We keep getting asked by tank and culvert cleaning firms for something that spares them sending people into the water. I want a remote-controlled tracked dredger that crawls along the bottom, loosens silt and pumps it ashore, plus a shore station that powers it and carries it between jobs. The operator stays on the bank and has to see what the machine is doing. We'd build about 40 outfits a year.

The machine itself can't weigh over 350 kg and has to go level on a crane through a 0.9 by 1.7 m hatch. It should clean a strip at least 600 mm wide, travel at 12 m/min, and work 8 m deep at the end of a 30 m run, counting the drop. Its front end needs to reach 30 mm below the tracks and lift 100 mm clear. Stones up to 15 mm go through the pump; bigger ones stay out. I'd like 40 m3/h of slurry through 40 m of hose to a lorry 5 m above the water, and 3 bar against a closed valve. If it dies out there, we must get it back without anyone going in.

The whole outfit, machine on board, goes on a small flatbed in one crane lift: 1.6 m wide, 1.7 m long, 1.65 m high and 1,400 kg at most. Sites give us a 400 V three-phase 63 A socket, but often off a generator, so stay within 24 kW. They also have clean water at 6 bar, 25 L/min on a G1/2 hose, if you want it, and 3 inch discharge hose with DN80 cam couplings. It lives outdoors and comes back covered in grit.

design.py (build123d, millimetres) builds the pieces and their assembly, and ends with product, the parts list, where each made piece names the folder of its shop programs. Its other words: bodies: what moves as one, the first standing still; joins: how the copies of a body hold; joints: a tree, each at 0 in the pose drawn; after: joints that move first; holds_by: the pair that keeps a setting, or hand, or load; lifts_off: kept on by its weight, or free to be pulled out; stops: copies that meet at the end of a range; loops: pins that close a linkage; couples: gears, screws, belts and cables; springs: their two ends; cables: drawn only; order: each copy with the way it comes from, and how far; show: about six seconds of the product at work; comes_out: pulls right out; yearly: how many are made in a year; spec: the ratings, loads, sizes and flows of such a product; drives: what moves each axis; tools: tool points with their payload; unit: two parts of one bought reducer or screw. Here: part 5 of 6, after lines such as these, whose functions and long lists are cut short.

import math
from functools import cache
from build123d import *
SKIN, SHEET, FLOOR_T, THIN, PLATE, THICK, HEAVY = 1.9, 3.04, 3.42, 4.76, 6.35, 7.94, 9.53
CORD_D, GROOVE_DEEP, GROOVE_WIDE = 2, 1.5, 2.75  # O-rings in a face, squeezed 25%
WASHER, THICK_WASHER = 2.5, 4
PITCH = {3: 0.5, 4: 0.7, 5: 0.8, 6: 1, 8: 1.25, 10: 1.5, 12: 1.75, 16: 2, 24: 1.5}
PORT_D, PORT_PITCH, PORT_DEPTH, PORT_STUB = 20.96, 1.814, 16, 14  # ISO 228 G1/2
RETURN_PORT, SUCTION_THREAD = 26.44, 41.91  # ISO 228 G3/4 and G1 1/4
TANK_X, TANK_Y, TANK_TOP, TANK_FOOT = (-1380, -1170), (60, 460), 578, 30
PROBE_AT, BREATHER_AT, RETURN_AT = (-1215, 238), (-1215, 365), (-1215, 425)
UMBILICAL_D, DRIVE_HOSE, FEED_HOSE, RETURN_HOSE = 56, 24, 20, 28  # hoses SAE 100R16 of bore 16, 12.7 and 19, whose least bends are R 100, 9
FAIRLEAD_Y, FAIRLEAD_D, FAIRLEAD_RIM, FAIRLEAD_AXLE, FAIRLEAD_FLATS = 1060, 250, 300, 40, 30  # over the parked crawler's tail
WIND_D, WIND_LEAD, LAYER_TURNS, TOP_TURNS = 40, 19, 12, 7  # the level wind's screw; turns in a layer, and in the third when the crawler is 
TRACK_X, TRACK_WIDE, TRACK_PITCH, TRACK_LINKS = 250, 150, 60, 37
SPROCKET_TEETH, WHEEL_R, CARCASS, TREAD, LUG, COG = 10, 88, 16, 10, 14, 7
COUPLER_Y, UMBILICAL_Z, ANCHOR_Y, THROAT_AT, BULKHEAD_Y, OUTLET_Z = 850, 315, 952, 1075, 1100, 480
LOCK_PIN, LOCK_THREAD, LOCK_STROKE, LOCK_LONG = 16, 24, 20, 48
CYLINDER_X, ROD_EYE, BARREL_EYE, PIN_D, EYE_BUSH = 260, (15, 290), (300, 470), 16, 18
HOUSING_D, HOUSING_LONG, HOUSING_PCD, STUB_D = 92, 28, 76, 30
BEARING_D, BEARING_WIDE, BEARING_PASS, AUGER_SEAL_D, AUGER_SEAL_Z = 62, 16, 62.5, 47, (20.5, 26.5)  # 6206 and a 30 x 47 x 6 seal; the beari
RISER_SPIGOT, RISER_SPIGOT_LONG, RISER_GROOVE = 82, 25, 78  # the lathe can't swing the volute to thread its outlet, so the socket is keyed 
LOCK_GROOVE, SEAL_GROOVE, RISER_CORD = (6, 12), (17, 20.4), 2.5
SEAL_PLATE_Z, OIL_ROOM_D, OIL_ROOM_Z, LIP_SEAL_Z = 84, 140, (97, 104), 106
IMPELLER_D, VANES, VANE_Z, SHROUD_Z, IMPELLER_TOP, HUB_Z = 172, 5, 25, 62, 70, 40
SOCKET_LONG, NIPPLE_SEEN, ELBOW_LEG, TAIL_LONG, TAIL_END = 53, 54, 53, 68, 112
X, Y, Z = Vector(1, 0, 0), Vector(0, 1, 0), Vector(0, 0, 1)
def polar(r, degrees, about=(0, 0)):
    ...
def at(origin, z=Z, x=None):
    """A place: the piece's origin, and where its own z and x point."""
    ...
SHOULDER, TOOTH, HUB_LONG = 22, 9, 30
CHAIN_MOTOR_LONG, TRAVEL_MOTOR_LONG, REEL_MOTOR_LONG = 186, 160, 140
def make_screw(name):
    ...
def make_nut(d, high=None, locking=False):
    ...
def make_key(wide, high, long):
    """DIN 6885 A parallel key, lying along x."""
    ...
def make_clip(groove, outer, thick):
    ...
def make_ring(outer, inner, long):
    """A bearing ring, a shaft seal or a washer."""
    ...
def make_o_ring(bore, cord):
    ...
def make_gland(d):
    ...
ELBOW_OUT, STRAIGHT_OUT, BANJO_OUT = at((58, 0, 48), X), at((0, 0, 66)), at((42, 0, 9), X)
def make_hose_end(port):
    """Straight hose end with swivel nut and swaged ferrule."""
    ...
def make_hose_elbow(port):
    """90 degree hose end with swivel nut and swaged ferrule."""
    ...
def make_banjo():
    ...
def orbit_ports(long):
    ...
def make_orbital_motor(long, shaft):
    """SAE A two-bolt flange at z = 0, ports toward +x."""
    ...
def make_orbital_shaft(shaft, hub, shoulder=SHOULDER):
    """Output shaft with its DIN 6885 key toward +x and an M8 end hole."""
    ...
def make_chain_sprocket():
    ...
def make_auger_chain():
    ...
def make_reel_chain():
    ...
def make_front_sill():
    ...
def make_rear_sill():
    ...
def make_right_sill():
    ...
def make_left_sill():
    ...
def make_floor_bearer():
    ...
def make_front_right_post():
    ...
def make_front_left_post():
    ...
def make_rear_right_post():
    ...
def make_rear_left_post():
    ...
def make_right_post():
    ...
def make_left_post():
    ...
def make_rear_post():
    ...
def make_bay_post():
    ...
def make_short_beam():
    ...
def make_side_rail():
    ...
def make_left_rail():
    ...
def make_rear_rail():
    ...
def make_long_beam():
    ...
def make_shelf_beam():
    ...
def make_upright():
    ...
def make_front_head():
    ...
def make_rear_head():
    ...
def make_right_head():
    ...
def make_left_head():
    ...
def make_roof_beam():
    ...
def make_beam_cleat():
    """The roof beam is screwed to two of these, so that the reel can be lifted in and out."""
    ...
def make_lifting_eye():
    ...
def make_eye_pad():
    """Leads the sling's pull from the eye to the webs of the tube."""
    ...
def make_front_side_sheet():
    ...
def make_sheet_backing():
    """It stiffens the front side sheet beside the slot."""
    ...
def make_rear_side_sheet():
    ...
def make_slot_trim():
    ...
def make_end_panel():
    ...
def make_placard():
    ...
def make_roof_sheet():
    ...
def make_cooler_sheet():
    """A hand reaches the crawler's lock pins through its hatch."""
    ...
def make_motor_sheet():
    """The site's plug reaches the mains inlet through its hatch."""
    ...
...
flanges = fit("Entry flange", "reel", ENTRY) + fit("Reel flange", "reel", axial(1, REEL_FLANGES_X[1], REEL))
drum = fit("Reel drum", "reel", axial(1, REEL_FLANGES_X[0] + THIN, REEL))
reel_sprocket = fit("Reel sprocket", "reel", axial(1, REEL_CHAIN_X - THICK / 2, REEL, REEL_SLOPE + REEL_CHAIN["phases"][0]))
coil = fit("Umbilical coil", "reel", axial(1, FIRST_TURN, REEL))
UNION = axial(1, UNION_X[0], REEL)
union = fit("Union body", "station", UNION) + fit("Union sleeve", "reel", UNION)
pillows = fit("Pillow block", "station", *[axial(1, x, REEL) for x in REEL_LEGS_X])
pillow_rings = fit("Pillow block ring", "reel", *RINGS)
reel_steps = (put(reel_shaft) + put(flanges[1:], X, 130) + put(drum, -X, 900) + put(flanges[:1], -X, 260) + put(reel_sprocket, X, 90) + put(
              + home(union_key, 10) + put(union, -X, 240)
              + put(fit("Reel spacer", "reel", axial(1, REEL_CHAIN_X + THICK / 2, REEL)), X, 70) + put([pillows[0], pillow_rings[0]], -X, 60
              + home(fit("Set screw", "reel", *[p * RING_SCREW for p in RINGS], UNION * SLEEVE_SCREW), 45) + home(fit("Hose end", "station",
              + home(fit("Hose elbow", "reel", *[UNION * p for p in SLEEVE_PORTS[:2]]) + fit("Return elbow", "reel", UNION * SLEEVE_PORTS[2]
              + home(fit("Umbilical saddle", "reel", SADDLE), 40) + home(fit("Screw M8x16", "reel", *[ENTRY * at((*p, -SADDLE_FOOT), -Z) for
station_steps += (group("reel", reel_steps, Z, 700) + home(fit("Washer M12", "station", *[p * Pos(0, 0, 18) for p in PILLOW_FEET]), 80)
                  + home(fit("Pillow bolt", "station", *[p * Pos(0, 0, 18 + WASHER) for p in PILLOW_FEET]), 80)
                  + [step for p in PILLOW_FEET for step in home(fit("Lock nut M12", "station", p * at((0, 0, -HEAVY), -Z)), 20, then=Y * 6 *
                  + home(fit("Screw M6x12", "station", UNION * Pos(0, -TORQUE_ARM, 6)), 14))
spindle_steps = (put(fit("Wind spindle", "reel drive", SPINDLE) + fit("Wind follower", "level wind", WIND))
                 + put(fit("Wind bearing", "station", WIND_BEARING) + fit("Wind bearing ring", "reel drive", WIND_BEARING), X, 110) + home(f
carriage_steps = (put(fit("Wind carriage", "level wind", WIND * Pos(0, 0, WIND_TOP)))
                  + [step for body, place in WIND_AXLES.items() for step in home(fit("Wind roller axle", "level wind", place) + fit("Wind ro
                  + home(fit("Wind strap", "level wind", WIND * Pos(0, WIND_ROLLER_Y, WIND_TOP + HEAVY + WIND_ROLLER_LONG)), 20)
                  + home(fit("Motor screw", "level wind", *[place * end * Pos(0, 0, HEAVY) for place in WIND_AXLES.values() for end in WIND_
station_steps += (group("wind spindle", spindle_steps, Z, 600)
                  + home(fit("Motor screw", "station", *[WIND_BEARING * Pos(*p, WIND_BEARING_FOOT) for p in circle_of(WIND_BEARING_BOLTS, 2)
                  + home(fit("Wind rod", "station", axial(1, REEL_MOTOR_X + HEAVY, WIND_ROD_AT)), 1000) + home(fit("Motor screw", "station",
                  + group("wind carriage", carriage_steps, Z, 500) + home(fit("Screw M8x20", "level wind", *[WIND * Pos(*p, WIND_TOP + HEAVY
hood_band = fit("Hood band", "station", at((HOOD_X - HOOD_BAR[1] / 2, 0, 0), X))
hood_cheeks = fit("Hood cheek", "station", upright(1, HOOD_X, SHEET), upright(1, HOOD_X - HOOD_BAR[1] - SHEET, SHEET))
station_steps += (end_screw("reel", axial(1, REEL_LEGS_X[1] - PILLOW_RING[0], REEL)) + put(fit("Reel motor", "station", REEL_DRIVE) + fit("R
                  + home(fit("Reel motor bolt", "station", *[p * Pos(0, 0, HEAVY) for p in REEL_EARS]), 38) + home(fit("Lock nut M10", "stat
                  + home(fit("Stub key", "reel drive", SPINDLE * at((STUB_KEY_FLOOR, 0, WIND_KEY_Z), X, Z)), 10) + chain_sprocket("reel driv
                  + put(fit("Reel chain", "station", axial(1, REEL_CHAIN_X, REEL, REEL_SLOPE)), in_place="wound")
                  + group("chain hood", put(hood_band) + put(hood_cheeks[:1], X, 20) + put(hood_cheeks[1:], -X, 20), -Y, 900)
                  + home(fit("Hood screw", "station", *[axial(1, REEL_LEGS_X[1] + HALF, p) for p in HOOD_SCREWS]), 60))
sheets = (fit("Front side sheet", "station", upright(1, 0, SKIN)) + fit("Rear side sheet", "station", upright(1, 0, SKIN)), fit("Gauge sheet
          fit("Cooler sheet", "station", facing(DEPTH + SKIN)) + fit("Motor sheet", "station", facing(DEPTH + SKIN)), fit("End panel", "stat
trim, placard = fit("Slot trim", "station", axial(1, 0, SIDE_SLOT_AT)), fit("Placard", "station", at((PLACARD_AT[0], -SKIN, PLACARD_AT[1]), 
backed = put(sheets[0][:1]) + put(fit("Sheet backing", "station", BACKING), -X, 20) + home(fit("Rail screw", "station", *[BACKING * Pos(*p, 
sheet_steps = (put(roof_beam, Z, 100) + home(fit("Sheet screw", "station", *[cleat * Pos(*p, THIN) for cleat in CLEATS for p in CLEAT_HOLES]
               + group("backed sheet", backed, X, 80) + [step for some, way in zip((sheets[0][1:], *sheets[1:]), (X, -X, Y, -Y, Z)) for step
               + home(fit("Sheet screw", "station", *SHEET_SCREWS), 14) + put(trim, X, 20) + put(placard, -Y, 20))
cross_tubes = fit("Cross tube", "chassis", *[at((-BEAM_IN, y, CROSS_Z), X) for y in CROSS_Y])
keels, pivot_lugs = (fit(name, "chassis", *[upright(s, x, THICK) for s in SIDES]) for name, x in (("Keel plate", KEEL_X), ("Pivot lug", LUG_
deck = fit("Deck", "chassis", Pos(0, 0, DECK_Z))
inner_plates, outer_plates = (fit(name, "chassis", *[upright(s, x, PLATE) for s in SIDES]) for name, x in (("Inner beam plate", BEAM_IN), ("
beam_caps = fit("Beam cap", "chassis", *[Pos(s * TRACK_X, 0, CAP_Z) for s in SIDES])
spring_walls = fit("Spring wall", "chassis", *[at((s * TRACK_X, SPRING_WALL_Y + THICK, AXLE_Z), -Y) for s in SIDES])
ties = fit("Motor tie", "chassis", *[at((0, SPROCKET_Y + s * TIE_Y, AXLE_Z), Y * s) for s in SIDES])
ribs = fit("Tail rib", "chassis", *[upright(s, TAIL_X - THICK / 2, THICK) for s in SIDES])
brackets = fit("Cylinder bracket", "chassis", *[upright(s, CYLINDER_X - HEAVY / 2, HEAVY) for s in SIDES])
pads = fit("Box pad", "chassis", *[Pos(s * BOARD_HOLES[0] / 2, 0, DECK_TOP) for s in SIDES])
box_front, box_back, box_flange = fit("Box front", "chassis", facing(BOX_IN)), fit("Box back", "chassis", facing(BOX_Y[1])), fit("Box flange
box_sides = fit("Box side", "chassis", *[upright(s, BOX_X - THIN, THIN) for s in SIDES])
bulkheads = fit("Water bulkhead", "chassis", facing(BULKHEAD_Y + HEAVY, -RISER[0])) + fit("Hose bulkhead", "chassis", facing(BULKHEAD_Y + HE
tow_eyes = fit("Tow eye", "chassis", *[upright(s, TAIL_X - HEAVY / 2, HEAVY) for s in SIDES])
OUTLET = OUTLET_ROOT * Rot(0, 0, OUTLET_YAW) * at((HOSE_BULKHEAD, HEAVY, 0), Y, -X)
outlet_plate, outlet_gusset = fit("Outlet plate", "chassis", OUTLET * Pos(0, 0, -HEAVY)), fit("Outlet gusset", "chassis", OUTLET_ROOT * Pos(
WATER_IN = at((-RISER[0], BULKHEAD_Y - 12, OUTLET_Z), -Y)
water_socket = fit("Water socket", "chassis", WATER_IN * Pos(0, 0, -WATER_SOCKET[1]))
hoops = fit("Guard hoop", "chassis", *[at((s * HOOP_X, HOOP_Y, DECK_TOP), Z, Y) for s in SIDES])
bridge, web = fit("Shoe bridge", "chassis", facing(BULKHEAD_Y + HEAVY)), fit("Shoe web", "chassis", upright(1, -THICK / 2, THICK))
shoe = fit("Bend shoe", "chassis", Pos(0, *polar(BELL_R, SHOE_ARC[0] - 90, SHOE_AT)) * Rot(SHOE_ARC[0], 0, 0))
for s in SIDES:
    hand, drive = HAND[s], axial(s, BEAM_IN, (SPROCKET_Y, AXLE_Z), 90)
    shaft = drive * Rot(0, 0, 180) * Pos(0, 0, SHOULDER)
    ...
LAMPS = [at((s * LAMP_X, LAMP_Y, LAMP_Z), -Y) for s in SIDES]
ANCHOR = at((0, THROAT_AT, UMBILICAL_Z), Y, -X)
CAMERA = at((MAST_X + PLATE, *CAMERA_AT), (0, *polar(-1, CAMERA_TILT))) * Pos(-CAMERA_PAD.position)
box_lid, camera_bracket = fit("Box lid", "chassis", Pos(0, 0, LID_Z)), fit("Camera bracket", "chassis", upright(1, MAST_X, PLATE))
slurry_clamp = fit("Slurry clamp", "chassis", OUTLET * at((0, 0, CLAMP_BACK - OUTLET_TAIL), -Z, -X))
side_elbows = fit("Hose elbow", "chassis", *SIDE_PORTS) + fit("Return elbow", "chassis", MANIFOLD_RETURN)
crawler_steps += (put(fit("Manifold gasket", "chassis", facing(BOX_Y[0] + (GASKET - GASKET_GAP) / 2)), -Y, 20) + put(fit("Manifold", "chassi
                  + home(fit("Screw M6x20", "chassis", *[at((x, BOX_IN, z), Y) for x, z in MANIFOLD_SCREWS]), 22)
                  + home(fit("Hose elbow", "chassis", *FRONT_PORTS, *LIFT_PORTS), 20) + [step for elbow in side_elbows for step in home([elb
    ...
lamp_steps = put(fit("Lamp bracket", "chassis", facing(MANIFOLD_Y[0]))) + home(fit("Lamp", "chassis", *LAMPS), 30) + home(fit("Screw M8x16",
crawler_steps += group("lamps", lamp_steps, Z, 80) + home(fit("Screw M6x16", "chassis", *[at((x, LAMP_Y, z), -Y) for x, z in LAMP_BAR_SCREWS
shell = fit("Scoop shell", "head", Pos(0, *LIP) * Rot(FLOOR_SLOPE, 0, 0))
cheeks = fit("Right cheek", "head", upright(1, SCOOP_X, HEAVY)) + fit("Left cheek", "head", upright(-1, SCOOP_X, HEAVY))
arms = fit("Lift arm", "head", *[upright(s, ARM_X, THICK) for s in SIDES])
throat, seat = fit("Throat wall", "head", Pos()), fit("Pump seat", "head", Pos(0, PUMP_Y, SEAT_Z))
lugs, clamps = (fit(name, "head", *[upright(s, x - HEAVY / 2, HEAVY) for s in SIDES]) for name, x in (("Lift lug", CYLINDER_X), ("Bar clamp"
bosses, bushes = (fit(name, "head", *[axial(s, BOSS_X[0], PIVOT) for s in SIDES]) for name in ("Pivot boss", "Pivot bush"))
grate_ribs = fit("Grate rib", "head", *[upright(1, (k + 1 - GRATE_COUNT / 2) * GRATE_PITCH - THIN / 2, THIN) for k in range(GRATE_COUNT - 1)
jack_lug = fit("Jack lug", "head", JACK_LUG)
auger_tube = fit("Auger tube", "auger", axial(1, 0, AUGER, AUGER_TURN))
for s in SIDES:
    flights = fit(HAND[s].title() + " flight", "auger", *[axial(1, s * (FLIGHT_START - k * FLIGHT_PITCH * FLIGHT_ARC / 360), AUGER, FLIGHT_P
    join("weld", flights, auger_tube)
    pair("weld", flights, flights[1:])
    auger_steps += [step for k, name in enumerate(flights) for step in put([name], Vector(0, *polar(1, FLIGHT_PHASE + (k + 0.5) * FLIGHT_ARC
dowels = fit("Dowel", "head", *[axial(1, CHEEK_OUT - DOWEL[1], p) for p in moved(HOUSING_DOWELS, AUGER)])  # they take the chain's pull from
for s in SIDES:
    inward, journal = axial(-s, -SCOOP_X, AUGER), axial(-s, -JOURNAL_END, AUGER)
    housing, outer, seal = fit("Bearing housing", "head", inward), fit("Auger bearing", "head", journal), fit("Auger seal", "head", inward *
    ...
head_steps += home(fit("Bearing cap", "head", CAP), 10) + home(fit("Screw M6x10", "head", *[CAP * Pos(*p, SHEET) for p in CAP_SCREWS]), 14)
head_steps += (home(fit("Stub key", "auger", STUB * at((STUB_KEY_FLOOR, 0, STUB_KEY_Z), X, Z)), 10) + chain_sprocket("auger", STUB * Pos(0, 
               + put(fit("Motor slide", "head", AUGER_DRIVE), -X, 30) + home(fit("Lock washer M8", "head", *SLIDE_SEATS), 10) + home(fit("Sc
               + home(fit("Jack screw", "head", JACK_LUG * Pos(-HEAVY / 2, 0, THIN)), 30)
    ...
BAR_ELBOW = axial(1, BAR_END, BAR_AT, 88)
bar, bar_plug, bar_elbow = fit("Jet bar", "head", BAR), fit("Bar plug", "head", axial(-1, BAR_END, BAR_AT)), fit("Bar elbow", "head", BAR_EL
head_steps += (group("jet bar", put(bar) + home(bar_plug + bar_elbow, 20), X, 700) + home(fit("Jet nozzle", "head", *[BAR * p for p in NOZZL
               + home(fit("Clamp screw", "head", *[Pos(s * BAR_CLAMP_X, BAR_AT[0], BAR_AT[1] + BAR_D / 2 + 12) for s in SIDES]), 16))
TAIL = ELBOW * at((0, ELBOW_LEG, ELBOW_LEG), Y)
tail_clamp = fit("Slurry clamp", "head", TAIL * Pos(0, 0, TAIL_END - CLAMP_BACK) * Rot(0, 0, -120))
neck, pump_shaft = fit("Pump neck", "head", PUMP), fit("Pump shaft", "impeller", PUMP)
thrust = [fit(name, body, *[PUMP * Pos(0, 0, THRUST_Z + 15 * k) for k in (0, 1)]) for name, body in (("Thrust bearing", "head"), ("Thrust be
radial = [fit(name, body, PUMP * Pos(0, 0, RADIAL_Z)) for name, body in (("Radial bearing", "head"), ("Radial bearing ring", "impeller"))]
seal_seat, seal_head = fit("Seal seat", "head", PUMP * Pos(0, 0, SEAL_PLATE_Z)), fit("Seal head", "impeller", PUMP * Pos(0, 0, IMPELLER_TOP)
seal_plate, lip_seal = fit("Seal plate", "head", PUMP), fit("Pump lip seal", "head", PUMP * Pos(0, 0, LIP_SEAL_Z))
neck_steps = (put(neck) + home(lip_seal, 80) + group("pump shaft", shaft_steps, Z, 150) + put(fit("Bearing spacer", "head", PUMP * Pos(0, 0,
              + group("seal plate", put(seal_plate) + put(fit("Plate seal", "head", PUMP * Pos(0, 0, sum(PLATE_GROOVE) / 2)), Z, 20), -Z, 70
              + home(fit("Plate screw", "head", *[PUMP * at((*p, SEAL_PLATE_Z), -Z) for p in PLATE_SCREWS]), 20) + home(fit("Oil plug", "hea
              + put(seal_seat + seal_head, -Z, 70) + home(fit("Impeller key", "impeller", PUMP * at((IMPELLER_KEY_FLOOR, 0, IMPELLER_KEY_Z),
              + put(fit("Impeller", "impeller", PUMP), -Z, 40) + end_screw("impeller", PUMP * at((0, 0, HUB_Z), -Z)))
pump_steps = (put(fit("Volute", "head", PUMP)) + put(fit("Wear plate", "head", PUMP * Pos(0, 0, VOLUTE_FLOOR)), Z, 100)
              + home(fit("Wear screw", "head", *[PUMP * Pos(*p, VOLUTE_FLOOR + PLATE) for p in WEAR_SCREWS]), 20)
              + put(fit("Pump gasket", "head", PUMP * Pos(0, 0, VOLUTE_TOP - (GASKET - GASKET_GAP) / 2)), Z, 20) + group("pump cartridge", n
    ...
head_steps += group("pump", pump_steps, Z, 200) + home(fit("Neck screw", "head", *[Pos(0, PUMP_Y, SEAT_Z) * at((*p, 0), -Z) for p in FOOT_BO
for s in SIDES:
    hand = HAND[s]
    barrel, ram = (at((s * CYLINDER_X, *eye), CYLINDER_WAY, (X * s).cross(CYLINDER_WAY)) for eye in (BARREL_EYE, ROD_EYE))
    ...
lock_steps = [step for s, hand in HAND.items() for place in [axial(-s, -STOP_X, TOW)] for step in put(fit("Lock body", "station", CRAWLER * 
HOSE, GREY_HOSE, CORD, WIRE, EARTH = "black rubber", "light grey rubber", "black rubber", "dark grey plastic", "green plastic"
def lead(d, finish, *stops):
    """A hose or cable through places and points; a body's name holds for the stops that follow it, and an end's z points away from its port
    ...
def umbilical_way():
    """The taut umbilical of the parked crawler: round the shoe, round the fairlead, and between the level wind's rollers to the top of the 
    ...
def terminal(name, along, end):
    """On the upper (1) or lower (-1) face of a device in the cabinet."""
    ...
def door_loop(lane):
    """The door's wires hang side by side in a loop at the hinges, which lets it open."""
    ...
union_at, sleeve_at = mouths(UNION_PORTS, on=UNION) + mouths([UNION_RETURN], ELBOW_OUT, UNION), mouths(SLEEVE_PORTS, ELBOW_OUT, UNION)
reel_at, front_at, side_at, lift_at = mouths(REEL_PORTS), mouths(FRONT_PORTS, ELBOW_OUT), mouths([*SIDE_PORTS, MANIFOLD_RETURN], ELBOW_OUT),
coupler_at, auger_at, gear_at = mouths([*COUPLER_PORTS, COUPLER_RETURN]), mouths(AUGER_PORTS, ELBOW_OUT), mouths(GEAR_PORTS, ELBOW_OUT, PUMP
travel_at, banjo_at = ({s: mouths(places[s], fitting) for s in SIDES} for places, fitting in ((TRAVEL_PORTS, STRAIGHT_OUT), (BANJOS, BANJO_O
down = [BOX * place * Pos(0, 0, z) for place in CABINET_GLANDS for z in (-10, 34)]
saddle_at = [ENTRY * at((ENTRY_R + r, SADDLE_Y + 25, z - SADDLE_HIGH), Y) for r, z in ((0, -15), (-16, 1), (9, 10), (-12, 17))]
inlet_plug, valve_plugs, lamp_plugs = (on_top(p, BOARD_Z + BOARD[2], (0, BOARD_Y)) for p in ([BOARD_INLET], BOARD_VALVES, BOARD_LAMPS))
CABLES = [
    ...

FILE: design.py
    lead(FEED_HOSE, HOSE, "reel", sleeve_at[1], at((-960, 159, 1111), (-3, -6, 19)), at((-970, 202, 1305), (0, 13, 15)), at((-950, 390, 1367), (2, 20, -4)), saddle_at[1]),
    lead(RETURN_HOSE, HOSE, "reel", sleeve_at[2], at((-927, 247, 1251), (-2, 9, 18)), at((-923, 415, 1363), (0, 20, 1)), saddle_at[2]),
    lead(UMBILICAL_D, HOSE, "reel", *[ENTRY * at((ENTRY_R, SADDLE_Y + y, -SADDLE_HIGH), -Y) for y in (25, -25)], ENTRY * at((ENTRY_R, -17, THIN + 0.5), (0, *polar(1, -ENTRY_SLANT)))),
    lead(UMBILICAL_D, HOSE, "chassis", at((0, COUPLER_Y + 55, UMBILICAL_Z), Y), ANCHOR, "station", *umbilical_way()),
    lead(FEED_HOSE, HOSE, "chassis", coupler_at[0], (194, 814, 366), at((230, 720, 366), -Y), side_at[2]),
    lead(RETURN_HOSE, HOSE, "chassis", coupler_at[3], (-194, 814, 380), at((-230, 720, 380), -Y), side_at[5]),
    lead(16, HOSE, "chassis", travel_at[1][0], (118, 979, 327), (169, 806, 345), (195, 695, 332), (215, 533, 306), side_at[0]),
    lead(16, HOSE, "chassis", travel_at[1][1], (95, 957, 322), (172, 798, 326), (213, 690, 321), (229, 530, 326), side_at[1]),
    lead(16, HOSE, "chassis", travel_at[-1][0], (-117, 955, 322), (-166, 803, 346), (-194, 692, 335), (-215, 532, 307), side_at[3]),
    lead(16, HOSE, "chassis", travel_at[-1][1], (-83, 984, 324), (-161, 796, 326), (-210, 691, 323), (-229, 531, 326), side_at[4]),
    lead(FEED_HOSE, HOSE, "chassis", coupler_at[1], (289, 733, 402), (351, 489, 398), (320, 237, 416), "head", (239, 88, 471), gear_at[0]),
    lead(FEED_HOSE, HOSE, "chassis", coupler_at[2], (292, 736, 434), (366, 495, 421), (326, 246, 439), "head", (222, 115, 479), gear_at[1]),
    lead(16, HOSE, "chassis", front_at[0], (163, 223, 315), (208, 154, 355), "head", (214, 106, 375), auger_at[0]),
    lead(16, HOSE, "chassis", front_at[1], (134, 219, 337), (184, 128, 369), "head", (186, 82, 381), auger_at[1]),
    lead(11, HOSE, "chassis", lift_at[1], (122, 265, 304), (241, 313, 280), (289, 309, 348), "right barrel", banjo_at[1][0]),
    lead(11, HOSE, "chassis", lift_at[0], (72, 223, 295), (196, 219, 249), "right barrel", (273, 205, 289), banjo_at[1][1]),
    lead(11, HOSE, "chassis", lift_at[3], (-130, 268, 301), (-232, 308, 284), (-285, 308, 347), "left barrel", banjo_at[-1][0]),
    lead(11, HOSE, "chassis", lift_at[2], (-76, 253, 291), (-201, 239, 251), "left barrel", (-275, 209, 291), banjo_at[-1][1]),
    # Slurry and jet water. The slurry hose is corrugated, for bends of R 120, and lies in a bow that the lift takes up.
    # It is clamped on the hose tail and on the outlet coupling, which points into the bow
    lead(SLURRY_HOSE, HOSE, "head", TAIL * Pos(0, 0, TAIL_LONG), TAIL * Pos(0, 0, TAIL_END), "chassis", (10, 550, 578), (5, 850, 525), OUTLET * Pos(0, 0, -OUTLET_TAIL), OUTLET * at((0, 0, -HEAVY - 5), -Z)),
    lead(20, HOSE, "head", BAR_ELBOW * at((58, 0, 15), X), (371, -149, 412), (371, -64, 526), (369, 31, 543), "chassis", (362, 159, 492), (342, 451, 478), (210, 800, 488), WATER_IN * STRAIGHT_OUT),
    # 400 V
    lead(12, WIRE, "station", INLET * at((0, 0, -30), -Z), (-1264, 1066, 1025), (-1240, 929, 907), (-1215, 836, 874), terminal("Isolator", 0, -1)),
    lead(12, WIRE, "station", terminal("Isolator", 0, 1), (-1224, 781, 1115), (-1237, 782, 1227), (-1213, 841, 1257), terminal("Leakage breaker", 0, 1)),
    lead(12, WIRE, "station", terminal("Leakage breaker", -12, -1), terminal("Motor starter", 10, 1)),
    lead(6, WIRE, "station", terminal("Leakage breaker", 20, -1), (-1175, 932, 1090), terminal("Control breaker", 12, -1)),
    lead(6, WIRE, "station", terminal("Control breaker", 0, 1), (-1175, 985, 1240), terminal("Phase monitor", 0, 1)),
    lead(6, WIRE, "station", terminal("Control breaker", -18, 1), (-1175, 1010, 1280), terminal("Power supply", -18, 1)),
    lead(18, CORD, "station", terminal("Motor starter", -22, -1), down[0], down[1], (-1146, 804, 694), (-1105, 788, 640), MOTOR * at((0, 255, -120), Y)),
    # Earth
    lead(6, EARTH, "station", INLET * at((-18, 0, -30), -Z), (-1228, 927, 1093), (-1201, 834, 1101), terminal("Earth terminal", 18, -1)),
    lead(6, EARTH, "door", EARTHS[0] * Pos(0, 0, STUD_FOOT) * LUG_OUT, *door_loop(0), (-1255, 1076, 1052), (-1236, 949, 1108), at((-1200, 835, 1088), -Y), terminal("Earth terminal", 0, -1)),
    lead(6, EARTH, "station", terminal("Earth terminal", -18, -1), (-1194, 763, 1052), (-1204, 764, 926), (-1211, 810, 899), (-1202, 871, 874), down[2], down[3], (-1169, 893, 752), (-1136, 891, 749), (-1111, 916, 793), EARTHS[1] * Pos(0, 0, STUD_FOOT) * LUG_OUT),
    # 24 V
    lead(3, WIRE, "door", ANTENNA * at((0, 0, -12), -Z), (-1332, 1106, 1174), *door_loop(5), (-1223, 1142, 1037), terminal("Radio controller", 62, 1)),
    lead(4, WIRE, "station", terminal("Phase monitor", 0, -1), (-1195, 971, 1074), terminal("Stop relay", 0, 1)),
    lead(6, WIRE, "station", terminal("Power supply", 15, -1), terminal("Radio controller", 45, 1)),
    lead(4, WIRE, "station", terminal("Power supply", -20, -1), (-1195, 998, 1064), terminal("Stop relay", 5, 1)),
    lead(4, WIRE, "door", STOP * at((0, 0, -45), -Z), (-1302, 834, 1198), (-1307, 879, 1171), (-1334, 1073, 1057), *door_loop(3), (-1232, 1079, 1019), (-1204, 961, 1056), terminal("Stop relay", -5, 1)),
    lead(4, WIRE, "station", terminal("Stop relay", -5, -1), (-1175, 890, 875), terminal("Motor starter", 18, -1)),
    lead(4, WIRE, "station", terminal("Stop relay", 5, -1), (-1175, 962, 895), terminal("Radio controller", -65, -1)),
    lead(4, WIRE, "door", RESET * at((0, 0, -45), -Z), (-1303, 993, 1089), (-1310, 1032, 1069), (-1331, 1095, 1035), *door_loop(1), (-1235, 1094, 1035), (-1210, 966, 1057), terminal("Stop relay", 9, 1)),
    lead(4, WIRE, "door", START * at((0, 0, -45), -Z), (-1295, 942, 1087), (-1327, 1102, 1034), *door_loop(2), (-1247, 1085, 1051), (-1215, 872, 1072), terminal("Motor starter", -18, 1)),
    lead(4, WIRE, "station", terminal("Radio controller", -62, 1), (-1194, 955, 1047), terminal("Stop relay", -9, 1)),
    lead(6, WIRE, "door", DISPLAY * at((0, 0, -35), -Z), (-1301, 968, 1191), (-1309, 1013, 1150), (-1329, 1088, 1081), *door_loop(4), (-1230, 1114, 1041), (-1205, 1053, 1054), terminal("Radio controller", -20, 1)),
    lead(6, CORD, "station", terminal("Radio controller", -55, -1), down[4], down[5], (-1220, 944, 682), (-1195, 678, 572), (-1193, 571, 599), (-1176, 401, 695), (-1206, 263, 694), Pos(*PROBE_AT, TANK_TOP + 58)),
    lead(12, CORD, "station", terminal("Radio controller", -20, -1), down[6], down[7], (-1199, 977, 724), (-1192, 762, 724), (-1167, 449, 702), (-1137, 329, 709), (-1137, 177, 720), (-1109, 92, 709), (-1059, 82, 699), (-1024, 108, 710), (-1015, 147, 753),
         (-1042, 217, 837), (-1128, 228, 976), VALVES * at((41, -70, 215), X)),
    lead(12, CORD, "station", terminal("Radio controller", 25, -1), down[8], down[9], (-1192, 1030, 725), (-1177, 768, 715), (-1152, 453, 718), (-1140, 330, 722), (-1135, 174, 733), (-1111, 83, 721), (-1056, 69, 691), (-1018, 111, 699), (-1009, 156, 744),
         (-1034, 251, 861), UNION * at((-18, -49, 20), (-18, -49, 0))),
    lead(6.5, CORD, "station", terminal("Radio controller", 60, -1), down[10], down[11], (-1152, 1117, 747), (-1060, 1126, 744), (-1017, 1126, 810), (-1000, 1104, 947), (-931, 1082, 1010), (-805, 1078, 1064), (-661, 1068, 1124), (-509, 1058, 1186), COOLER * at((-105, -60, 175), -Y)),
    lead(6.5, CORD, "station", COOLER * at((-80, -60, 175), -Y), (-350, 1050, 998), COOLER * at((125, -60, 175), -Y)),
    lead(10, CORD, "reel", UNION * Rot(0, 0, 105) * at((58, 0, UNION_LONG - COLLAR / 2), X), (-927, 389, 1240), (-913, 447, 1292), saddle_at[3]),
    lead(8, CORD, "chassis", at((0, COUPLER_Y - 35, REAR_GLAND.position.Z), -Y), REAR_GLAND * at((0, 0, 26), -Z), REAR_GLAND * at((0, 0, -10), -Z), inlet_plug[0]),
    *[lead(6, WIRE, "chassis", plug, (0.7 * x, 520, 350), at((x, VALVE_BACK, COILS_Z), Y)) for x, plug in zip(VALVES_X, valve_plugs)],
    lead(7, CORD, "chassis", CAMERA * at((0, -12, 0), -Z), (190, 441, 682), (150, 511, 548), (85, 656, 498), (25, 821, 511), Pos(15, COUPLER_Y, COUPLER_TOP)),
    lead(6, CORD, "chassis", lamp_plugs[0], (116, 578, 396), LAMP_GLANDS[0] * Pos(0, 0, -10), LAMP_GLANDS[0] * Pos(0, 0, 23), (246, 500, 458), (214, 341, 485), LAMPS[0] * at((30, 0, 5), -Z)),
    lead(6, CORD, "chassis", lamp_plugs[1], (-116, 578, 396), LAMP_GLANDS[1] * Pos(0, 0, -10), LAMP_GLANDS[1] * Pos(0, 0, 23), (-246, 499, 461), (-216, 341, 484), LAMPS[1] * at((-30, 0, 5), -Z)),
]

BLACK, RED, STEEL, ZINC = "#141516 paint", "#d0231c paint", "stainless steel", "zinc steel"
S235, S355, DC01, V2A = "mild steel S235", "structural steel S355", "steel DC01", "stainless steel 304"


def made(material, finish, *names, **more):
    return {name: {"folder": name.lower().replace(" ", "_"), "material": material, "finish": finish, **more} for name in names}


def bought(name, finish, grams=None, material="steel", **more):
    return {"bought": name, "finish": finish, "material": material, **({"grams": grams} if grams else {}), **more}


def threads(d, places, depth, pitch=None, male=False, start=0):
    return [{"male": male, "d": d, "pitch": pitch or PITCH[d], "from": xyz((p * Pos(0, 0, -start)).position), "to": xyz((p * Pos(0, 0, -depth)).position)} for p in places]


def ports(places, returns=()):
    return threads(PORT_D, places, PORT_DEPTH, PORT_PITCH) + threads(RETURN_PORT, returns, PORT_DEPTH, PORT_PITCH)


def stud(d, long, pitch=None):
    return threads(d, [Pos()], long, pitch, True)


def unit(name, fixed, moving, finish, grams, fixed_threads=(), moving_threads=(), material="steel"):
    """A bought unit that moves: its fixed and its moving piece."""
    return {fixed: bought(name, finish, grams[0], material, **({"threads": fixed_threads} if fixed_threads else {})),
            moving: bought(name, "steel", grams[1], material if "stainless" in material else "steel", **({"threads": moving_threads} if moving_threads else {}))}


def orbital(name, size, long, hub, finish, grams, shoulder=SHOULDER):
    return unit(f"orbital hydraulic motor {size} cm3, 16 MPa, SAE A flange, with high-pressure shaft seal, sealed for immersion", name, name + " shaft", finish, grams, ports(orbit_ports(long)),
                threads(8, [Pos(0, 0, shoulder + hub - 1)], 22))


def world(y, z, x=0):
    return xyz((CRAWLER * Pos(x, y, z)).position)


def hinge(name, on, centre, x=0, **more):
    return {"name": name, "type": "hinge", "on": on, "moves": more.pop("moves", name), "at": world(*centre, x), "axis": [1, 0, 0], **more}


SCREWS = {"Sheet screw": "ISO7380 M5x10", "Rail screw": "ISO7380 M5x6", "Door screw": "ISO7380 M4x16", "Case screw": "ISO4762 M5x16", "Board screw": "ISO4762 M3x8", "Clamp screw": "ISO4762 M5x12",
          **{f"Screw M{size}": f"ISO4762 M{size}" for size in ("6x10", "6x12", "6x16", "6x20", "8x16", "8x20", "8x30", "10x20")},
          "Housing screw": "ISO4762 M6x35", "Tie screw": "ISO4762 M6x110", "Wear screw": "ISO10642 M6x16", "Set screw": "ISO4026 M6x8", "End screw": "ISO4017 M8x16", "Roller screw": "ISO4762 M8x20",
          "Neck screw": "ISO4762 M8x20", "Guide screw": "ISO4762 M10x20", "Motor screw": "ISO4762 M10x25", "Flange screw": "ISO4762 M10x30", "Cross bolt": "ISO4762 M10x50",
          "Hood screw": "ISO4762 M5x55", "Jack screw": "ISO4762 M5x25", "Plate screw": "ISO10642 M5x16", "Reel motor bolt": "ISO4017 M10x35",
          "Travel motor bolt": "ISO4017 M12x35", "Pillow bolt": "ISO4017 M12x45", "Fairlead bolt": "ISO4017 M12x60", "Bell bolt": "ISO4017 M16x55", "Tension rod": "ROD M16x200"}
# All screws are A2 stainless. On the crawler, those with no lock nut or locking washer are set with thread lock
UNLOCKED = {hand + " lock pin": LOCK_STROKE for hand in HAND.values()}
WIND_RANGE = [-TOP_TURNS * TURN_PITCH, (LAYER_TURNS - TOP_TURNS) * TURN_PITCH]
SHOW_RUN, SHOW_DREDGE = 280, 140


def driven(way):
    """The crawler's run, with the turns that its sprockets and the reel make for it."""
    turned = 360 * way / (SPROCKET_TEETH * TRACK_PITCH)
    return {"travel": way, "right track": turned, "left track": turned, "reel": -math.degrees(way / LAYERS_R[2]), "fairlead": -math.degrees(2 * way / FAIRLEAD_D)}

if __name__ == "__main__":
    assembly = Compound(children=[
        *[place * piece for piece in [make_front_sill()] for place in PLACES["Front sill"]],  # Front sill
        *[place * piece for piece in [make_rear_sill()] for place in PLACES["Rear sill"]],  # Rear sill
        *[place * piece for piece in [make_right_sill()] for place in PLACES["Right sill"]],  # Right sill
        *[place * piece for piece in [make_left_sill()] for place in PLACES["Left sill"]],  # Left sill
        *[place * piece for piece in [make_floor_bearer()] for place in PLACES["Floor bearer"]],  # Floor bearer
        *[place * piece for piece in [make_front_right_post()] for place in PLACES["Front right post"]],  # Front right post
        *[place * piece for piece in [make_front_left_post()] for place in PLACES["Front left post"]],  # Front left post
        *[place * piece for piece in [make_rear_right_post()] for place in PLACES["Rear right post"]],  # Rear right post
        *[place * piece for piece in [make_rear_left_post()] for place in PLACES["Rear left post"]],  # Rear left post
        *[place * piece for piece in [make_right_post()] for place in PLACES["Right post"]],  # Right post
        *[place * piece for piece in [make_left_post()] for place in PLACES["Left post"]],  # Left post
        *[place * piece for piece in [make_rear_post()] for place in PLACES["Rear post"]],  # Rear post
        *[place * piece for piece in [make_bay_post()] for place in PLACES["Bay post"]],  # Bay post
        *[place * piece for piece in [make_short_beam()] for place in PLACES["Short beam"]],  # Short beam
        *[place * piece for piece in [make_side_rail()] for place in PLACES["Side rail"]],  # Side rail
        *[place * piece for piece in [make_left_rail()] for place in PLACES["Left rail"]],  # Left rail
        *[place * piece for piece in [make_rear_rail()] for place in PLACES["Rear rail"]],  # Rear rail
        *[place * piece for piece in [make_long_beam()] for place in PLACES["Long beam"]],  # Long beam
        *[place * piece for piece in [make_shelf_beam()] for place in PLACES["Shelf beam"]],  # Shelf beam
        *[place * piece for piece in [make_upright()] for place in PLACES["Upright"]],  # Upright
        *[place * piece for piece in [make_front_head()] for place in PLACES["Front head"]],  # Front head
        *[place * piece for piece in [make_rear_head()] for place in PLACES["Rear head"]],  # Rear head
        *[place * piece for piece in [make_right_head()] for place in PLACES["Right head"]],  # Right head
        *[place * piece for piece in [make_left_head()] for place in PLACES["Left head"]],  # Left head
        *[place * piece for piece in [make_roof_beam()] for place in PLACES["Roof beam"]],  # Roof beam
        *[place * piece for piece in [make_beam_cleat()] for place in PLACES["Beam cleat"]],  # Beam cleat
        *[place * piece for piece in [make_floor()] for place in PLACES["Floor"]],  # Floor
        *[place * piece for piece in [make_weld_nut()] for place in PLACES["Weld nut"]],  # Weld nut
        *[place * piece for piece in [make_track_guide()] for place in PLACES["Track guide"]],  # Track guide
        *[place * piece for piece in [make_motor_bed()] for place in PLACES["Motor bed"]],  # Motor bed
        *[place * piece for piece in [make_valve_shelf()] for place in PLACES["Valve shelf"]],  # Valve shelf
        *[place * piece for piece in [make_cabinet_shelf()] for place in PLACES["Cabinet shelf"]],  # Cabinet shelf
        *[place * piece for piece in [make_rear_shelf()] for place in PLACES["Rear shelf"]],  # Rear shelf
        *[place * piece for piece in [make_reel_leg()] for place in PLACES["Reel leg"]],  # Reel leg
        *[place * piece for piece in [make_pillow_seat()] for place in PLACES["Pillow seat"]],  # Pillow seat
        *[place * piece for piece in [make_torque_pad()] for place in PLACES["Torque pad"]],  # Torque pad
        *[place * piece for piece in [make_chain_guard()] for place in PLACES["Chain guard"]],  # Chain guard
        *[place * piece for piece in [make_reel_motor_plate()] for place in PLACES["Reel motor plate"]],  # Reel motor plate
        *[place * piece for piece in [make_lifting_eye()] for place in PLACES["Lifting eye"]],  # Lifting eye
        *[place * piece for piece in [make_eye_pad()] for place in PLACES["Eye pad"]],  # Eye pad
        *[place * piece for piece in [make_tank_base()] for place in PLACES["Tank base"]],  # Tank base
        *[place * piece for piece in [make_tank_shell()] for place in PLACES["Tank shell"]],  # Tank shell
        *[place * piece for piece in [make_tank_side()] for place in PLACES["Tank side"]],  # Tank side
        *[place * piece for piece in [make_tank_lid()] for place in PLACES["Tank lid"]],  # Tank lid
        *[place * piece for piece in [make_drain_boss()] for place in PLACES["Drain boss"]],  # Drain boss
        *[place * piece for piece in [make_return_pipe()] for place in PLACES["Return pipe"]],  # Return pipe
        *[place * piece for piece in [make_suction_stub()] for place in PLACES["Suction stub"]],  # Suction stub
        *[place * piece for piece in [make_tank_probe()] for place in PLACES["Tank probe"]],  # Tank probe
        *[place * piece for piece in [make_breather()] for place in PLACES["Breather"]],  # Breather
        *[place * piece for piece in [make_hose_end(PORT_D)] for place in PLACES["Hose end"]],  # Hose end
        *[place * piece for piece in [make_drain_plug()] for place in PLACES["Drain plug"]],  # Drain plug
        *[place * piece for piece in [make_screw(SCREWS["Screw M8x20"])] for place in PLACES["Screw M8x20"]],  # Screw M8x20
        *[place * piece for piece in [make_main_motor()] for place in PLACES["Main motor"]],  # Main motor
        *[place * piece for piece in [make_main_motor_shaft()] for place in PLACES["Main motor shaft"]],  # Main motor shaft
        *[place * piece for piece in [make_tandem_pump()] for place in PLACES["Tandem pump"]],  # Tandem pump
        *[place * piece for piece in [make_tandem_pump_shaft()] for place in PLACES["Tandem pump shaft"]],  # Tandem pump shaft
        *[place * piece for piece in [make_jaw_coupling()] for place in PLACES["Jaw coupling"]],  # Jaw coupling
        *[place * piece for piece in [make_bell_housing()] for place in PLACES["Bell housing"]],  # Bell housing
        *[place * piece for piece in [make_screw(SCREWS["Bell bolt"])] for place in PLACES["Bell bolt"]],  # Bell bolt
        *[place * piece for piece in [make_nut(16, locking=True)] for place in PLACES["Lock nut M16"]],  # Lock nut M16
        *[place * piece for piece in [make_screw(SCREWS["Flange screw"])] for place in PLACES["Flange screw"]],  # Flange screw
        *[place * piece for piece in [make_rubber_mount()] for place in PLACES["Rubber mount"]],  # Rubber mount
        *[place * piece for piece in [make_nut(12, locking=True)] for place in PLACES["Lock nut M12"]],  # Lock nut M12
        *[place * piece for piece in [make_valve_block()] for place in PLACES["Valve block"]],  # Valve block
        *[place * piece for piece in [make_screw(SCREWS["Screw M6x20"])] for place in PLACES["Screw M6x20"]],  # Screw M6x20
        *[place * piece for piece in [make_oil_cooler()] for place in PLACES["Oil cooler"]],  # Oil cooler
        *[place * piece for piece in [make_screw(SCREWS["Screw M6x12"])] for place in PLACES["Screw M6x12"]],  # Screw M6x12
        *[place * piece for piece in [make_return_filter()] for place in PLACES["Return filter"]],  # Return filter
        *[place * piece for piece in [make_screw(SCREWS["Screw M6x16"])] for place in PLACES["Screw M6x16"]],  # Screw M6x16
        *[place * piece for piece in [make_cabinet()] for place in PLACES["Cabinet"]],  # Cabinet
        *[place * piece for piece in [make_din_rail()] for place in PLACES["DIN rail"]],  # DIN rail
        *[place * piece for piece in [make_device("Earth terminal")] for place in PLACES["Earth terminal"]],  # Earth terminal
        *[place * piece for piece in [make_device("Leakage breaker")] for place in PLACES["Leakage breaker"]],  # Leakage breaker
        *[place * piece for piece in [make_device("Control breaker")] for place in PLACES["Control breaker"]],  # Control breaker
        *[place * piece for piece in [make_device("Phase monitor")] for place in PLACES["Phase monitor"]],  # Phase monitor
        *[place * piece for piece in [make_device("Power supply")] for place in PLACES["Power supply"]],  # Power supply
        *[place * piece for piece in [make_device("Motor starter")] for place in PLACES["Motor starter"]],  # Motor starter
        *[place * piece for piece in [make_device("Stop relay")] for place in PLACES["Stop relay"]],  # Stop relay
        *[place * piece for piece in [make_device("Radio controller")] for place in PLACES["Radio controller"]],  # Radio controller
        *[place * piece for piece in [make_gland(25)] for place in PLACES["Gland M25"]],  # Gland M25
        *[place * piece for piece in [make_gland(12)] for place in PLACES["Gland M12"]],  # Gland M12
        *[place * piece for piece in [make_gland(20)] for place in PLACES["Gland M20"]],  # Gland M20
        *[place * piece for piece in [make_cabinet_door()] for place in PLACES["Cabinet door"]],  # Cabinet door
        *[place * piece for piece in [make_earth_stud()] for place in PLACES["Earth stud"]],  # Earth stud
        *[place * piece for piece in [make_earth_lug()] for place in PLACES["Earth lug"]],  # Earth lug
        *[place * piece for piece in [make_nut(6, locking=True)] for place in PLACES["Lock nut M6"]],  # Lock nut M6
        *[place * piece for piece in [make_stop_button()] for place in PLACES["Stop button"]],  # Stop button
        *[place * piece for piece in [make_antenna()] for place in PLACES["Antenna"]],  # Antenna
        *[place * piece for piece in [make_mains_inlet()] for place in PLACES["Mains inlet"]],  # Mains inlet
        *[place * piece for piece in [make_isolator()] for place in PLACES["Isolator"]],  # Isolator
        *[place * piece for piece in [make_display()] for place in PLACES["Display"]],  # Display
        *[place * piece for piece in [make_ring(29, 22, 6)] for place in PLACES["Button nut"]],  # Button nut
        *[place * piece for piece in [make_screw(SCREWS["Door screw"])] for place in PLACES["Door screw"]],  # Door screw
        *[place * piece for piece in [make_nut(4, locking=True)] for place in PLACES["Lock nut M4"]],  # Lock nut M4
        *[place * piece for piece in [make_screw(SCREWS["Rail screw"])] for place in PLACES["Rail screw"]],  # Rail screw
        *[place * piece for piece in [make_screw(SCREWS["Screw M6x10"])] for place in PLACES["Screw M6x10"]],  # Screw M6x10
        *[place * piece for piece in [make_door_gasket()] for place in PLACES["Door gasket"]],  # Door gasket
        *[place * piece for piece in [make_screw(SCREWS["Sheet screw"])] for place in PLACES["Sheet screw"]],  # Sheet screw
        *[place * piece for piece in [make_handset()] for place in PLACES["Handset"]],  # Handset
        *[place * piece for piece in [make_reel_shaft()] for place in PLACES["Reel shaft"]],  # Reel shaft
        *[place * piece for piece in [make_reel_flange()] for place in PLACES["Reel flange"]],  # Reel flange
        *[place * piece for piece in [make_reel_drum()] for place in PLACES["Reel drum"]],  # Reel drum
        *[place * piece for piece in [make_reel_sprocket()] for place in PLACES["Reel sprocket"]],  # Reel sprocket
        *[place * piece for piece in [make_umbilical_coil()] for place in PLACES["Umbilical coil"]],  # Umbilical coil
        *[place * piece for piece in [make_union_body()] for place in PLACES["Union body"]],  # Union body
        *[place * piece for piece in [make_union_sleeve()] for place in PLACES["Union sleeve"]],  # Union sleeve
        *[place * piece for piece in [make_key(*UNION_KEY)] for place in PLACES["Union key"]],  # Union key
        *[place * piece for piece in [make_pillow_block()] for place in PLACES["Pillow block"]],  # Pillow block
        *[place * piece for piece in [make_pillow_block_ring()] for place in PLACES["Pillow block ring"]],  # Pillow block ring
        *[place * piece for piece in [make_reel_spacer()] for place in PLACES["Reel spacer"]],  # Reel spacer
        *[place * piece for piece in [make_screw(SCREWS["Set screw"])] for place in PLACES["Set screw"]],  # Set screw
        *[place * piece for piece in [make_hose_elbow(PORT_D)] for place in PLACES["Hose elbow"]],  # Hose elbow
        *[place * piece for piece in [make_ring(24, 13, WASHER)] for place in PLACES["Washer M12"]],  # Washer M12
        *[place * piece for piece in [make_screw(SCREWS["Pillow bolt"])] for place in PLACES["Pillow bolt"]],  # Pillow bolt
        *[place * piece for piece in [make_ring(38, 8.4, 3)] for place in PLACES["End washer"]],  # End washer
        *[place * piece for piece in [make_ring(13.5, 8.7, WASHER)] for place in PLACES["Lock washer M8"]],  # Lock washer M8
        *[place * piece for piece in [make_screw(SCREWS["End screw"])] for place in PLACES["End screw"]],  # End screw
        *[place * piece for piece in [make_orbital_motor(REEL_MOTOR_LONG, 25)] for place in PLACES["Reel motor"]],  # Reel motor
        *[place * piece for piece in [make_orbital_shaft(25, HUB_LONG)] for place in PLACES["Reel motor shaft"]],  # Reel motor shaft
        *[place * piece for piece in [make_wind_plate()] for place in PLACES["Wind plate"]],  # Wind plate
        *[place * piece for piece in [make_wind_bearing()] for place in PLACES["Wind bearing"]],  # Wind bearing
        *[place * piece for piece in [make_wind_bearing_ring()] for place in PLACES["Wind bearing ring"]],  # Wind bearing ring
        *[place * piece for piece in [make_wind_spindle()] for place in PLACES["Wind spindle"]],  # Wind spindle
        *[place * piece for piece in [make_wind_follower()] for place in PLACES["Wind follower"]],  # Wind follower
        *[place * piece for piece in [make_wind_rod()] for place in PLACES["Wind rod"]],  # Wind rod
        *[place * piece for piece in [make_wind_carriage()] for place in PLACES["Wind carriage"]],  # Wind carriage
        *[place * piece for piece in [make_wind_strap()] for place in PLACES["Wind strap"]],  # Wind strap
        *[place * piece for piece in [make_wind_roller()] for place in PLACES["Wind roller"]],  # Wind roller
        *[place * piece for piece in [make_wind_roller_axle()] for place in PLACES["Wind roller axle"]],  # Wind roller axle
        *[place * piece for piece in [make_ring(25, 10.5, THICK_WASHER)] for place in PLACES["Thick washer"]],  # Thick washer
        *[place * piece for piece in [make_screw(SCREWS["Motor screw"])] for place in PLACES["Motor screw"]],  # Motor screw
        *[place * piece for piece in [make_chain_sprocket()] for place in PLACES["Chain sprocket"]],  # Chain sprocket
        *[place * piece for piece in [make_reel_chain()] for place in PLACES["Reel chain"]],  # Reel chain
        *[place * piece for piece in [make_front_side_sheet()] for place in PLACES["Front side sheet"]],  # Front side sheet

        *[place * piece for piece in [make_sheet_backing()] for place in PLACES["Sheet backing"]],  # Sheet backing
        *[place * piece for piece in [make_rear_side_sheet()] for place in PLACES["Rear side sheet"]],  # Rear side sheet
        *[place * piece for piece in [make_gauge_sheet()] for place in PLACES["Gauge sheet"]],  # Gauge sheet
        *[place * piece for piece in [make_cooler_sheet()] for place in PLACES["Cooler sheet"]],  # Cooler sheet
        *[place * piece for piece in [make_motor_sheet()] for place in PLACES["Motor sheet"]],  # Motor sheet
        *[place * piece for piece in [make_end_panel()] for place in PLACES["End panel"]],  # End panel
        *[place * piece for piece in [make_roof_sheet()] for place in PLACES["Roof sheet"]],  # Roof sheet
        *[place * piece for piece in [make_slot_trim()] for place in PLACES["Slot trim"]],  # Slot trim
        *[place * piece for piece in [make_placard()] for place in PLACES["Placard"]],  # Placard
        *[place * piece for piece in [make_cross_tube()] for place in PLACES["Cross tube"]],  # Cross tube
        *[place * piece for piece in [make_keel_plate()] for place in PLACES["Keel plate"]],  # Keel plate
        *[place * piece for piece in [make_pivot_lug()] for place in PLACES["Pivot lug"]],  # Pivot lug
        *[place * piece for piece in [make_deck()] for place in PLACES["Deck"]],  # Deck
        *[place * piece for piece in [make_inner_beam_plate()] for place in PLACES["Inner beam plate"]],  # Inner beam plate
        *[place * piece for piece in [make_outer_beam_plate()] for place in PLACES["Outer beam plate"]],  # Outer beam plate
        *[place * piece for piece in [make_beam_cap()] for place in PLACES["Beam cap"]],  # Beam cap
        *[place * piece for piece in [make_spring_wall()] for place in PLACES["Spring wall"]],  # Spring wall
        *[place * piece for piece in [make_motor_tie()] for place in PLACES["Motor tie"]],  # Motor tie
        *[place * piece for piece in [make_cylinder_bracket()] for place in PLACES["Cylinder bracket"]],  # Cylinder bracket
        *[place * piece for piece in [make_lamp_bracket()] for place in PLACES["Lamp bracket"]],  # Lamp bracket
        *[place * piece for piece in [make_box_pad()] for place in PLACES["Box pad"]],  # Box pad
        *[place * piece for piece in [make_box_front()] for place in PLACES["Box front"]],  # Box front
        *[place * piece for piece in [make_box_side()] for place in PLACES["Box side"]],  # Box side
        *[place * piece for piece in [make_box_back()] for place in PLACES["Box back"]],  # Box back
        *[place * piece for piece in [make_box_flange()] for place in PLACES["Box flange"]],  # Box flange
        *[place * piece for piece in [make_hose_bulkhead()] for place in PLACES["Hose bulkhead"]],  # Hose bulkhead
        *[place * piece for piece in [make_tow_eye()] for place in PLACES["Tow eye"]],  # Tow eye
        *[place * piece for piece in [make_shoe_bridge()] for place in PLACES["Shoe bridge"]],  # Shoe bridge
        *[place * piece for piece in [make_shoe_web()] for place in PLACES["Shoe web"]],  # Shoe web
        *[place * piece for piece in [make_bend_shoe()] for place in PLACES["Bend shoe"]],  # Bend shoe
        *[place * piece for piece in [make_ring(WATER_SOCKET[0], PORT_D, WATER_SOCKET[1])] for place in PLACES["Water socket"]],  # Water socket
        *[place * piece for piece in [make_guard_hoop()] for place in PLACES["Guard hoop"]],  # Guard hoop
        *[place * piece for piece in [make_orbital_motor(TRAVEL_MOTOR_LONG, 32)] for place in PLACES["Travel motor"]],  # Travel motor
        *[place * piece for piece in [make_orbital_shaft(32, SPROCKET_HUB)] for place in PLACES["Travel motor shaft"]],  # Travel motor shaft
        *[place * piece for piece in [make_screw(SCREWS["Travel motor bolt"])] for place in PLACES["Travel motor bolt"]],  # Travel motor bolt
        *[place * piece for piece in [make_track_sprocket()] for place in PLACES["Track sprocket"]],  # Track sprocket
        *[place * piece for piece in [make_roller()] for place in PLACES["Roller"]],  # Roller
        *[place * piece for piece in [make_roller_axle()] for place in PLACES["Roller axle"]],  # Roller axle
        *[place * piece for piece in [make_ring(35, 23.3, 10)] for place in PLACES["Wheel bearing"]],  # Wheel bearing
        *[place * piece for piece in [make_ring(22.8, 17, 10)] for place in PLACES["Wheel bearing ring"]],  # Wheel bearing ring
        *[place * piece for piece in [make_ring(35, 22, 7)] for place in PLACES["Wheel seal"]],  # Wheel seal
        *[place * piece for piece in [make_screw(SCREWS["Roller screw"])] for place in PLACES["Roller screw"]],  # Roller screw
        *[place * piece for piece in [make_recoil_spring()] for place in PLACES["Recoil spring"]],  # Recoil spring
        *[place * piece for piece in [make_spring_seat()] for place in PLACES["Spring seat"]],  # Spring seat
        *[place * piece for piece in [make_recoil_stop()] for place in PLACES["Recoil stop"]],  # Recoil stop
        *[place * piece for piece in [make_nut(16, high=8)] for place in PLACES["Thin nut M16"]],  # Thin nut M16
        *[place * piece for piece in [make_idler_fork()] for place in PLACES["Idler fork"]],  # Idler fork
        *[place * piece for piece in [make_screw(SCREWS["Tension rod"])] for place in PLACES["Tension rod"]],  # Tension rod
        *[place * piece for piece in [make_idler()] for place in PLACES["Idler"]],  # Idler
        *[place * piece for piece in [make_idler_axle()] for place in PLACES["Idler axle"]],  # Idler axle
        *[place * piece for piece in [make_screw(SCREWS["Guide screw"])] for place in PLACES["Guide screw"]],  # Guide screw
        *[place * piece for piece in [make_track()] for place in PLACES["Track"]],  # Track
        *[place * piece for piece in [make_manifold()] for place in PLACES["Manifold"]],  # Manifold
        *[place * piece for piece in [make_standoff()] for place in PLACES["Standoff"]],  # Standoff
        *[place * piece for piece in [make_driver_board()] for place in PLACES["Driver board"]],  # Driver board
        *[place * piece for piece in [make_screw(SCREWS["Board screw"])] for place in PLACES["Board screw"]],  # Board screw
        *[place * piece for piece in [make_gland(16)] for place in PLACES["Gland M16"]],  # Gland M16
        *[place * piece for piece in [make_lid_gasket()] for place in PLACES["Lid gasket"]],  # Lid gasket
        *[place * piece for piece in [make_box_lid()] for place in PLACES["Box lid"]],  # Box lid
        *[place * piece for piece in [make_umbilical_coupler()] for place in PLACES["Umbilical coupler"]],  # Umbilical coupler
        *[place * piece for piece in [make_screw(SCREWS["Screw M8x30"])] for place in PLACES["Screw M8x30"]],  # Screw M8x30
        *[place * piece for piece in [make_nut(8, locking=True)] for place in PLACES["Lock nut M8"]],  # Lock nut M8
        *[place * piece for piece in [make_outlet_coupling()] for place in PLACES["Outlet coupling"]],  # Outlet coupling
        *[place * piece for piece in [make_screw(SCREWS["Screw M10x20"])] for place in PLACES["Screw M10x20"]],  # Screw M10x20
        *[place * piece for piece in [make_scoop_shell()] for place in PLACES["Scoop shell"]],  # Scoop shell
        *[place * piece for piece in [make_right_cheek()] for place in PLACES["Right cheek"]],  # Right cheek
        *[place * piece for piece in [make_left_cheek()] for place in PLACES["Left cheek"]],  # Left cheek
        *[place * piece for piece in [make_lift_arm()] for place in PLACES["Lift arm"]],  # Lift arm
        *[place * piece for piece in [make_throat_wall()] for place in PLACES["Throat wall"]],  # Throat wall
        *[place * piece for piece in [make_pump_seat()] for place in PLACES["Pump seat"]],  # Pump seat
        *[place * piece for piece in [make_lift_lug()] for place in PLACES["Lift lug"]],  # Lift lug
        *[place * piece for piece in [make_bar_clamp()] for place in PLACES["Bar clamp"]],  # Bar clamp
        *[place * piece for piece in [make_pivot_boss()] for place in PLACES["Pivot boss"]],  # Pivot boss
        *[place * piece for piece in [make_pivot_bush()] for place in PLACES["Pivot bush"]],  # Pivot bush
        *[place * piece for piece in [make_auger_tube()] for place in PLACES["Auger tube"]],  # Auger tube
        *[place * piece for piece in [make_right_flight()] for place in PLACES["Right flight"]],  # Right flight
        *[place * piece for piece in [make_left_flight()] for place in PLACES["Left flight"]],  # Left flight
        *[place * piece for piece in [make_bearing_housing()] for place in PLACES["Bearing housing"]],  # Bearing housing
        *[place * piece for piece in [make_ring(BEARING_D, 40.6, BEARING_WIDE)] for place in PLACES["Auger bearing"]],  # Auger bearing
        *[place * piece for piece in [make_ring(AUGER_SEAL_D, STUB_D, AUGER_SEAL_Z[1] - AUGER_SEAL_Z[0])] for place in PLACES["Auger seal"]],  # Auger seal
        *[place * piece for piece in [make_ring(40, STUB_D, BEARING_WIDE)] for place in PLACES["Auger bearing ring"]],  # Auger bearing ring
        *[place * piece for piece in [make_drive_stub()] for place in PLACES["Drive stub"]],  # Drive stub
        *[place * piece for piece in [make_screw(SCREWS["Housing screw"])] for place in PLACES["Housing screw"]],  # Housing screw
        *[place * piece for piece in [make_screw(SCREWS["Cross bolt"])] for place in PLACES["Cross bolt"]],  # Cross bolt
        *[place * piece for piece in [make_idle_stub()] for place in PLACES["Idle stub"]],  # Idle stub
        *[place * piece for piece in [make_bearing_cap()] for place in PLACES["Bearing cap"]],  # Bearing cap
        *[place * piece for piece in [make_key(*STUB_KEY)] for place in PLACES["Stub key"]],  # Stub key
        *[place * piece for piece in [make_orbital_motor(CHAIN_MOTOR_LONG, 25)] for place in PLACES["Auger motor"]],  # Auger motor
        *[place * piece for piece in [make_orbital_shaft(25, HUB_LONG, SHOULDER + HEAVY)] for place in PLACES["Auger motor shaft"]],  # Auger motor shaft
        *[place * piece for piece in [make_auger_chain()] for place in PLACES["Auger chain"]],  # Auger chain
        *[place * piece for piece in [make_case_gasket()] for place in PLACES["Case gasket"]],  # Case gasket
        *[place * piece for piece in [make_chain_case()] for place in PLACES["Chain case"]],  # Chain case
        *[place * piece for piece in [make_screw(SCREWS["Case screw"])] for place in PLACES["Case screw"]],  # Case screw
        *[place * piece for piece in [make_jet_bar()] for place in PLACES["Jet bar"]],  # Jet bar
        *[place * piece for piece in [make_bar_plug()] for place in PLACES["Bar plug"]],  # Bar plug
        *[place * piece for piece in [make_bar_elbow()] for place in PLACES["Bar elbow"]],  # Bar elbow
        *[place * piece for piece in [make_jet_nozzle()] for place in PLACES["Jet nozzle"]],  # Jet nozzle
        *[place * piece for piece in [make_screw(SCREWS["Clamp screw"])] for place in PLACES["Clamp screw"]],  # Clamp screw
        *[place * piece for piece in [make_pump_neck()] for place in PLACES["Pump neck"]],  # Pump neck
        *[place * piece for piece in [make_pump_shaft()] for place in PLACES["Pump shaft"]],  # Pump shaft
        *[place * piece for piece in [make_ring(52, 34.2, 15)] for place in PLACES["Thrust bearing"]],  # Thrust bearing
        *[place * piece for piece in [make_ring(33.6, 25, 15)] for place in PLACES["Thrust bearing ring"]],  # Thrust bearing ring
        *[place * piece for piece in [make_ring(52, 34.2, 15)] for place in PLACES["Radial bearing"]],  # Radial bearing
        *[place * piece for piece in [make_ring(33.6, 25, 15)] for place in PLACES["Radial bearing ring"]],  # Radial bearing ring
        *[place * piece for piece in [make_ring(41, 26, 10)] for place in PLACES["Seal seat"]],  # Seal seat
        *[place * piece for piece in [make_ring(38, 24.98, SEAL_PLATE_Z - IMPELLER_TOP)] for place in PLACES["Seal head"]],  # Seal head
        *[place * piece for piece in [make_bearing_spacer()] for place in PLACES["Bearing spacer"]],  # Bearing spacer
        *[place * piece for piece in [make_key(*IMPELLER_KEY)] for place in PLACES["Impeller key"]],  # Impeller key
        *[place * piece for piece in [make_impeller()] for place in PLACES["Impeller"]],  # Impeller
        *[place * piece for piece in [make_volute()] for place in PLACES["Volute"]],  # Volute
        *[place * piece for piece in [make_wear_plate()] for place in PLACES["Wear plate"]],  # Wear plate
        *[place * piece for piece in [make_screw(SCREWS["Wear screw"])] for place in PLACES["Wear screw"]],  # Wear screw
        *[place * piece for piece in [make_pump_gasket()] for place in PLACES["Pump gasket"]],  # Pump gasket
        *[place * piece for piece in [make_screw(SCREWS["Neck screw"])] for place in PLACES["Neck screw"]],  # Neck screw
        *[place * piece for piece in [make_neck_pillar()] for place in PLACES["Neck pillar"]],  # Neck pillar
        *[place * piece for piece in [make_o_ring(NECK_SEAL, CORD_D)] for place in PLACES["Neck seal"]],  # Neck seal
        *[place * piece for piece in [make_motor_plate()] for place in PLACES["Motor plate"]],  # Motor plate
        *[place * piece for piece in [make_o_ring(MOTOR_SEAL, CORD_D)] for place in PLACES["Motor seal"]],  # Motor seal
        *[place * piece for piece in [make_pump_motor()] for place in PLACES["Pump motor"]],  # Pump motor
        *[place * piece for piece in [make_pump_motor_shaft()] for place in PLACES["Pump motor shaft"]],  # Pump motor shaft
        *[place * piece for piece in [make_screw(SCREWS["Tie screw"])] for place in PLACES["Tie screw"]],  # Tie screw
        *[place * piece for piece in [make_o_ring(RISER_GROOVE, RISER_CORD)] for place in PLACES["Riser seal"]],  # Riser seal
        *[place * piece for piece in [make_riser_socket()] for place in PLACES["Riser socket"]],  # Riser socket

        *[place * piece for piece in [make_riser_nipple()] for place in PLACES["Riser nipple"]],  # Riser nipple
        *[place * piece for piece in [make_riser_elbow()] for place in PLACES["Riser elbow"]],  # Riser elbow
        *[place * piece for piece in [make_hose_tail()] for place in PLACES["Hose tail"]],  # Hose tail
        *[place * piece for piece in [make_pivot_pin()] for place in PLACES["Pivot pin"]],  # Pivot pin
        *[place * piece for piece in [make_pin_flag()] for place in PLACES["Pin flag"]],  # Pin flag
        *[place * piece for piece in [make_ring(EYE_BUSH + 0.03, PIN_D, 9)] for place in PLACES["Eye bush"]],  # Eye bush
        *[place * piece for piece in [make_screw(SCREWS["Screw M8x16"])] for place in PLACES["Screw M8x16"]],  # Screw M8x16
        *[place * piece for piece in [make_lift_barrel()] for place in PLACES["Lift barrel"]],  # Lift barrel
        *[place * piece for piece in [make_lift_rod()] for place in PLACES["Lift rod"]],  # Lift rod
        *[place * piece for piece in [make_cylinder_pin()] for place in PLACES["Cylinder pin"]],  # Cylinder pin
        *[place * piece for piece in [make_clip(CLIP_GROOVE, 23, CLIP_THICK)] for place in PLACES["Cylinder clip"]],  # Cylinder clip
        *[place * piece for piece in [make_banjo()] for place in PLACES["Banjo"]],  # Banjo
        *[place * piece for piece in [make_lamp()] for place in PLACES["Lamp"]],  # Lamp
        *[place * piece for piece in [make_bay_stop()] for place in PLACES["Bay stop"]],  # Bay stop
        *[place * piece for piece in [make_lock_body()] for place in PLACES["Lock body"]],  # Lock body
        *[place * piece for piece in [make_lock_pin()] for place in PLACES["Lock pin"]],  # Lock pin
        *[place * piece for piece in [make_fairlead_bracket()] for place in PLACES["Fairlead bracket"]],  # Fairlead bracket
        *[place * piece for piece in [make_fairlead_axle()] for place in PLACES["Fairlead axle"]],  # Fairlead axle
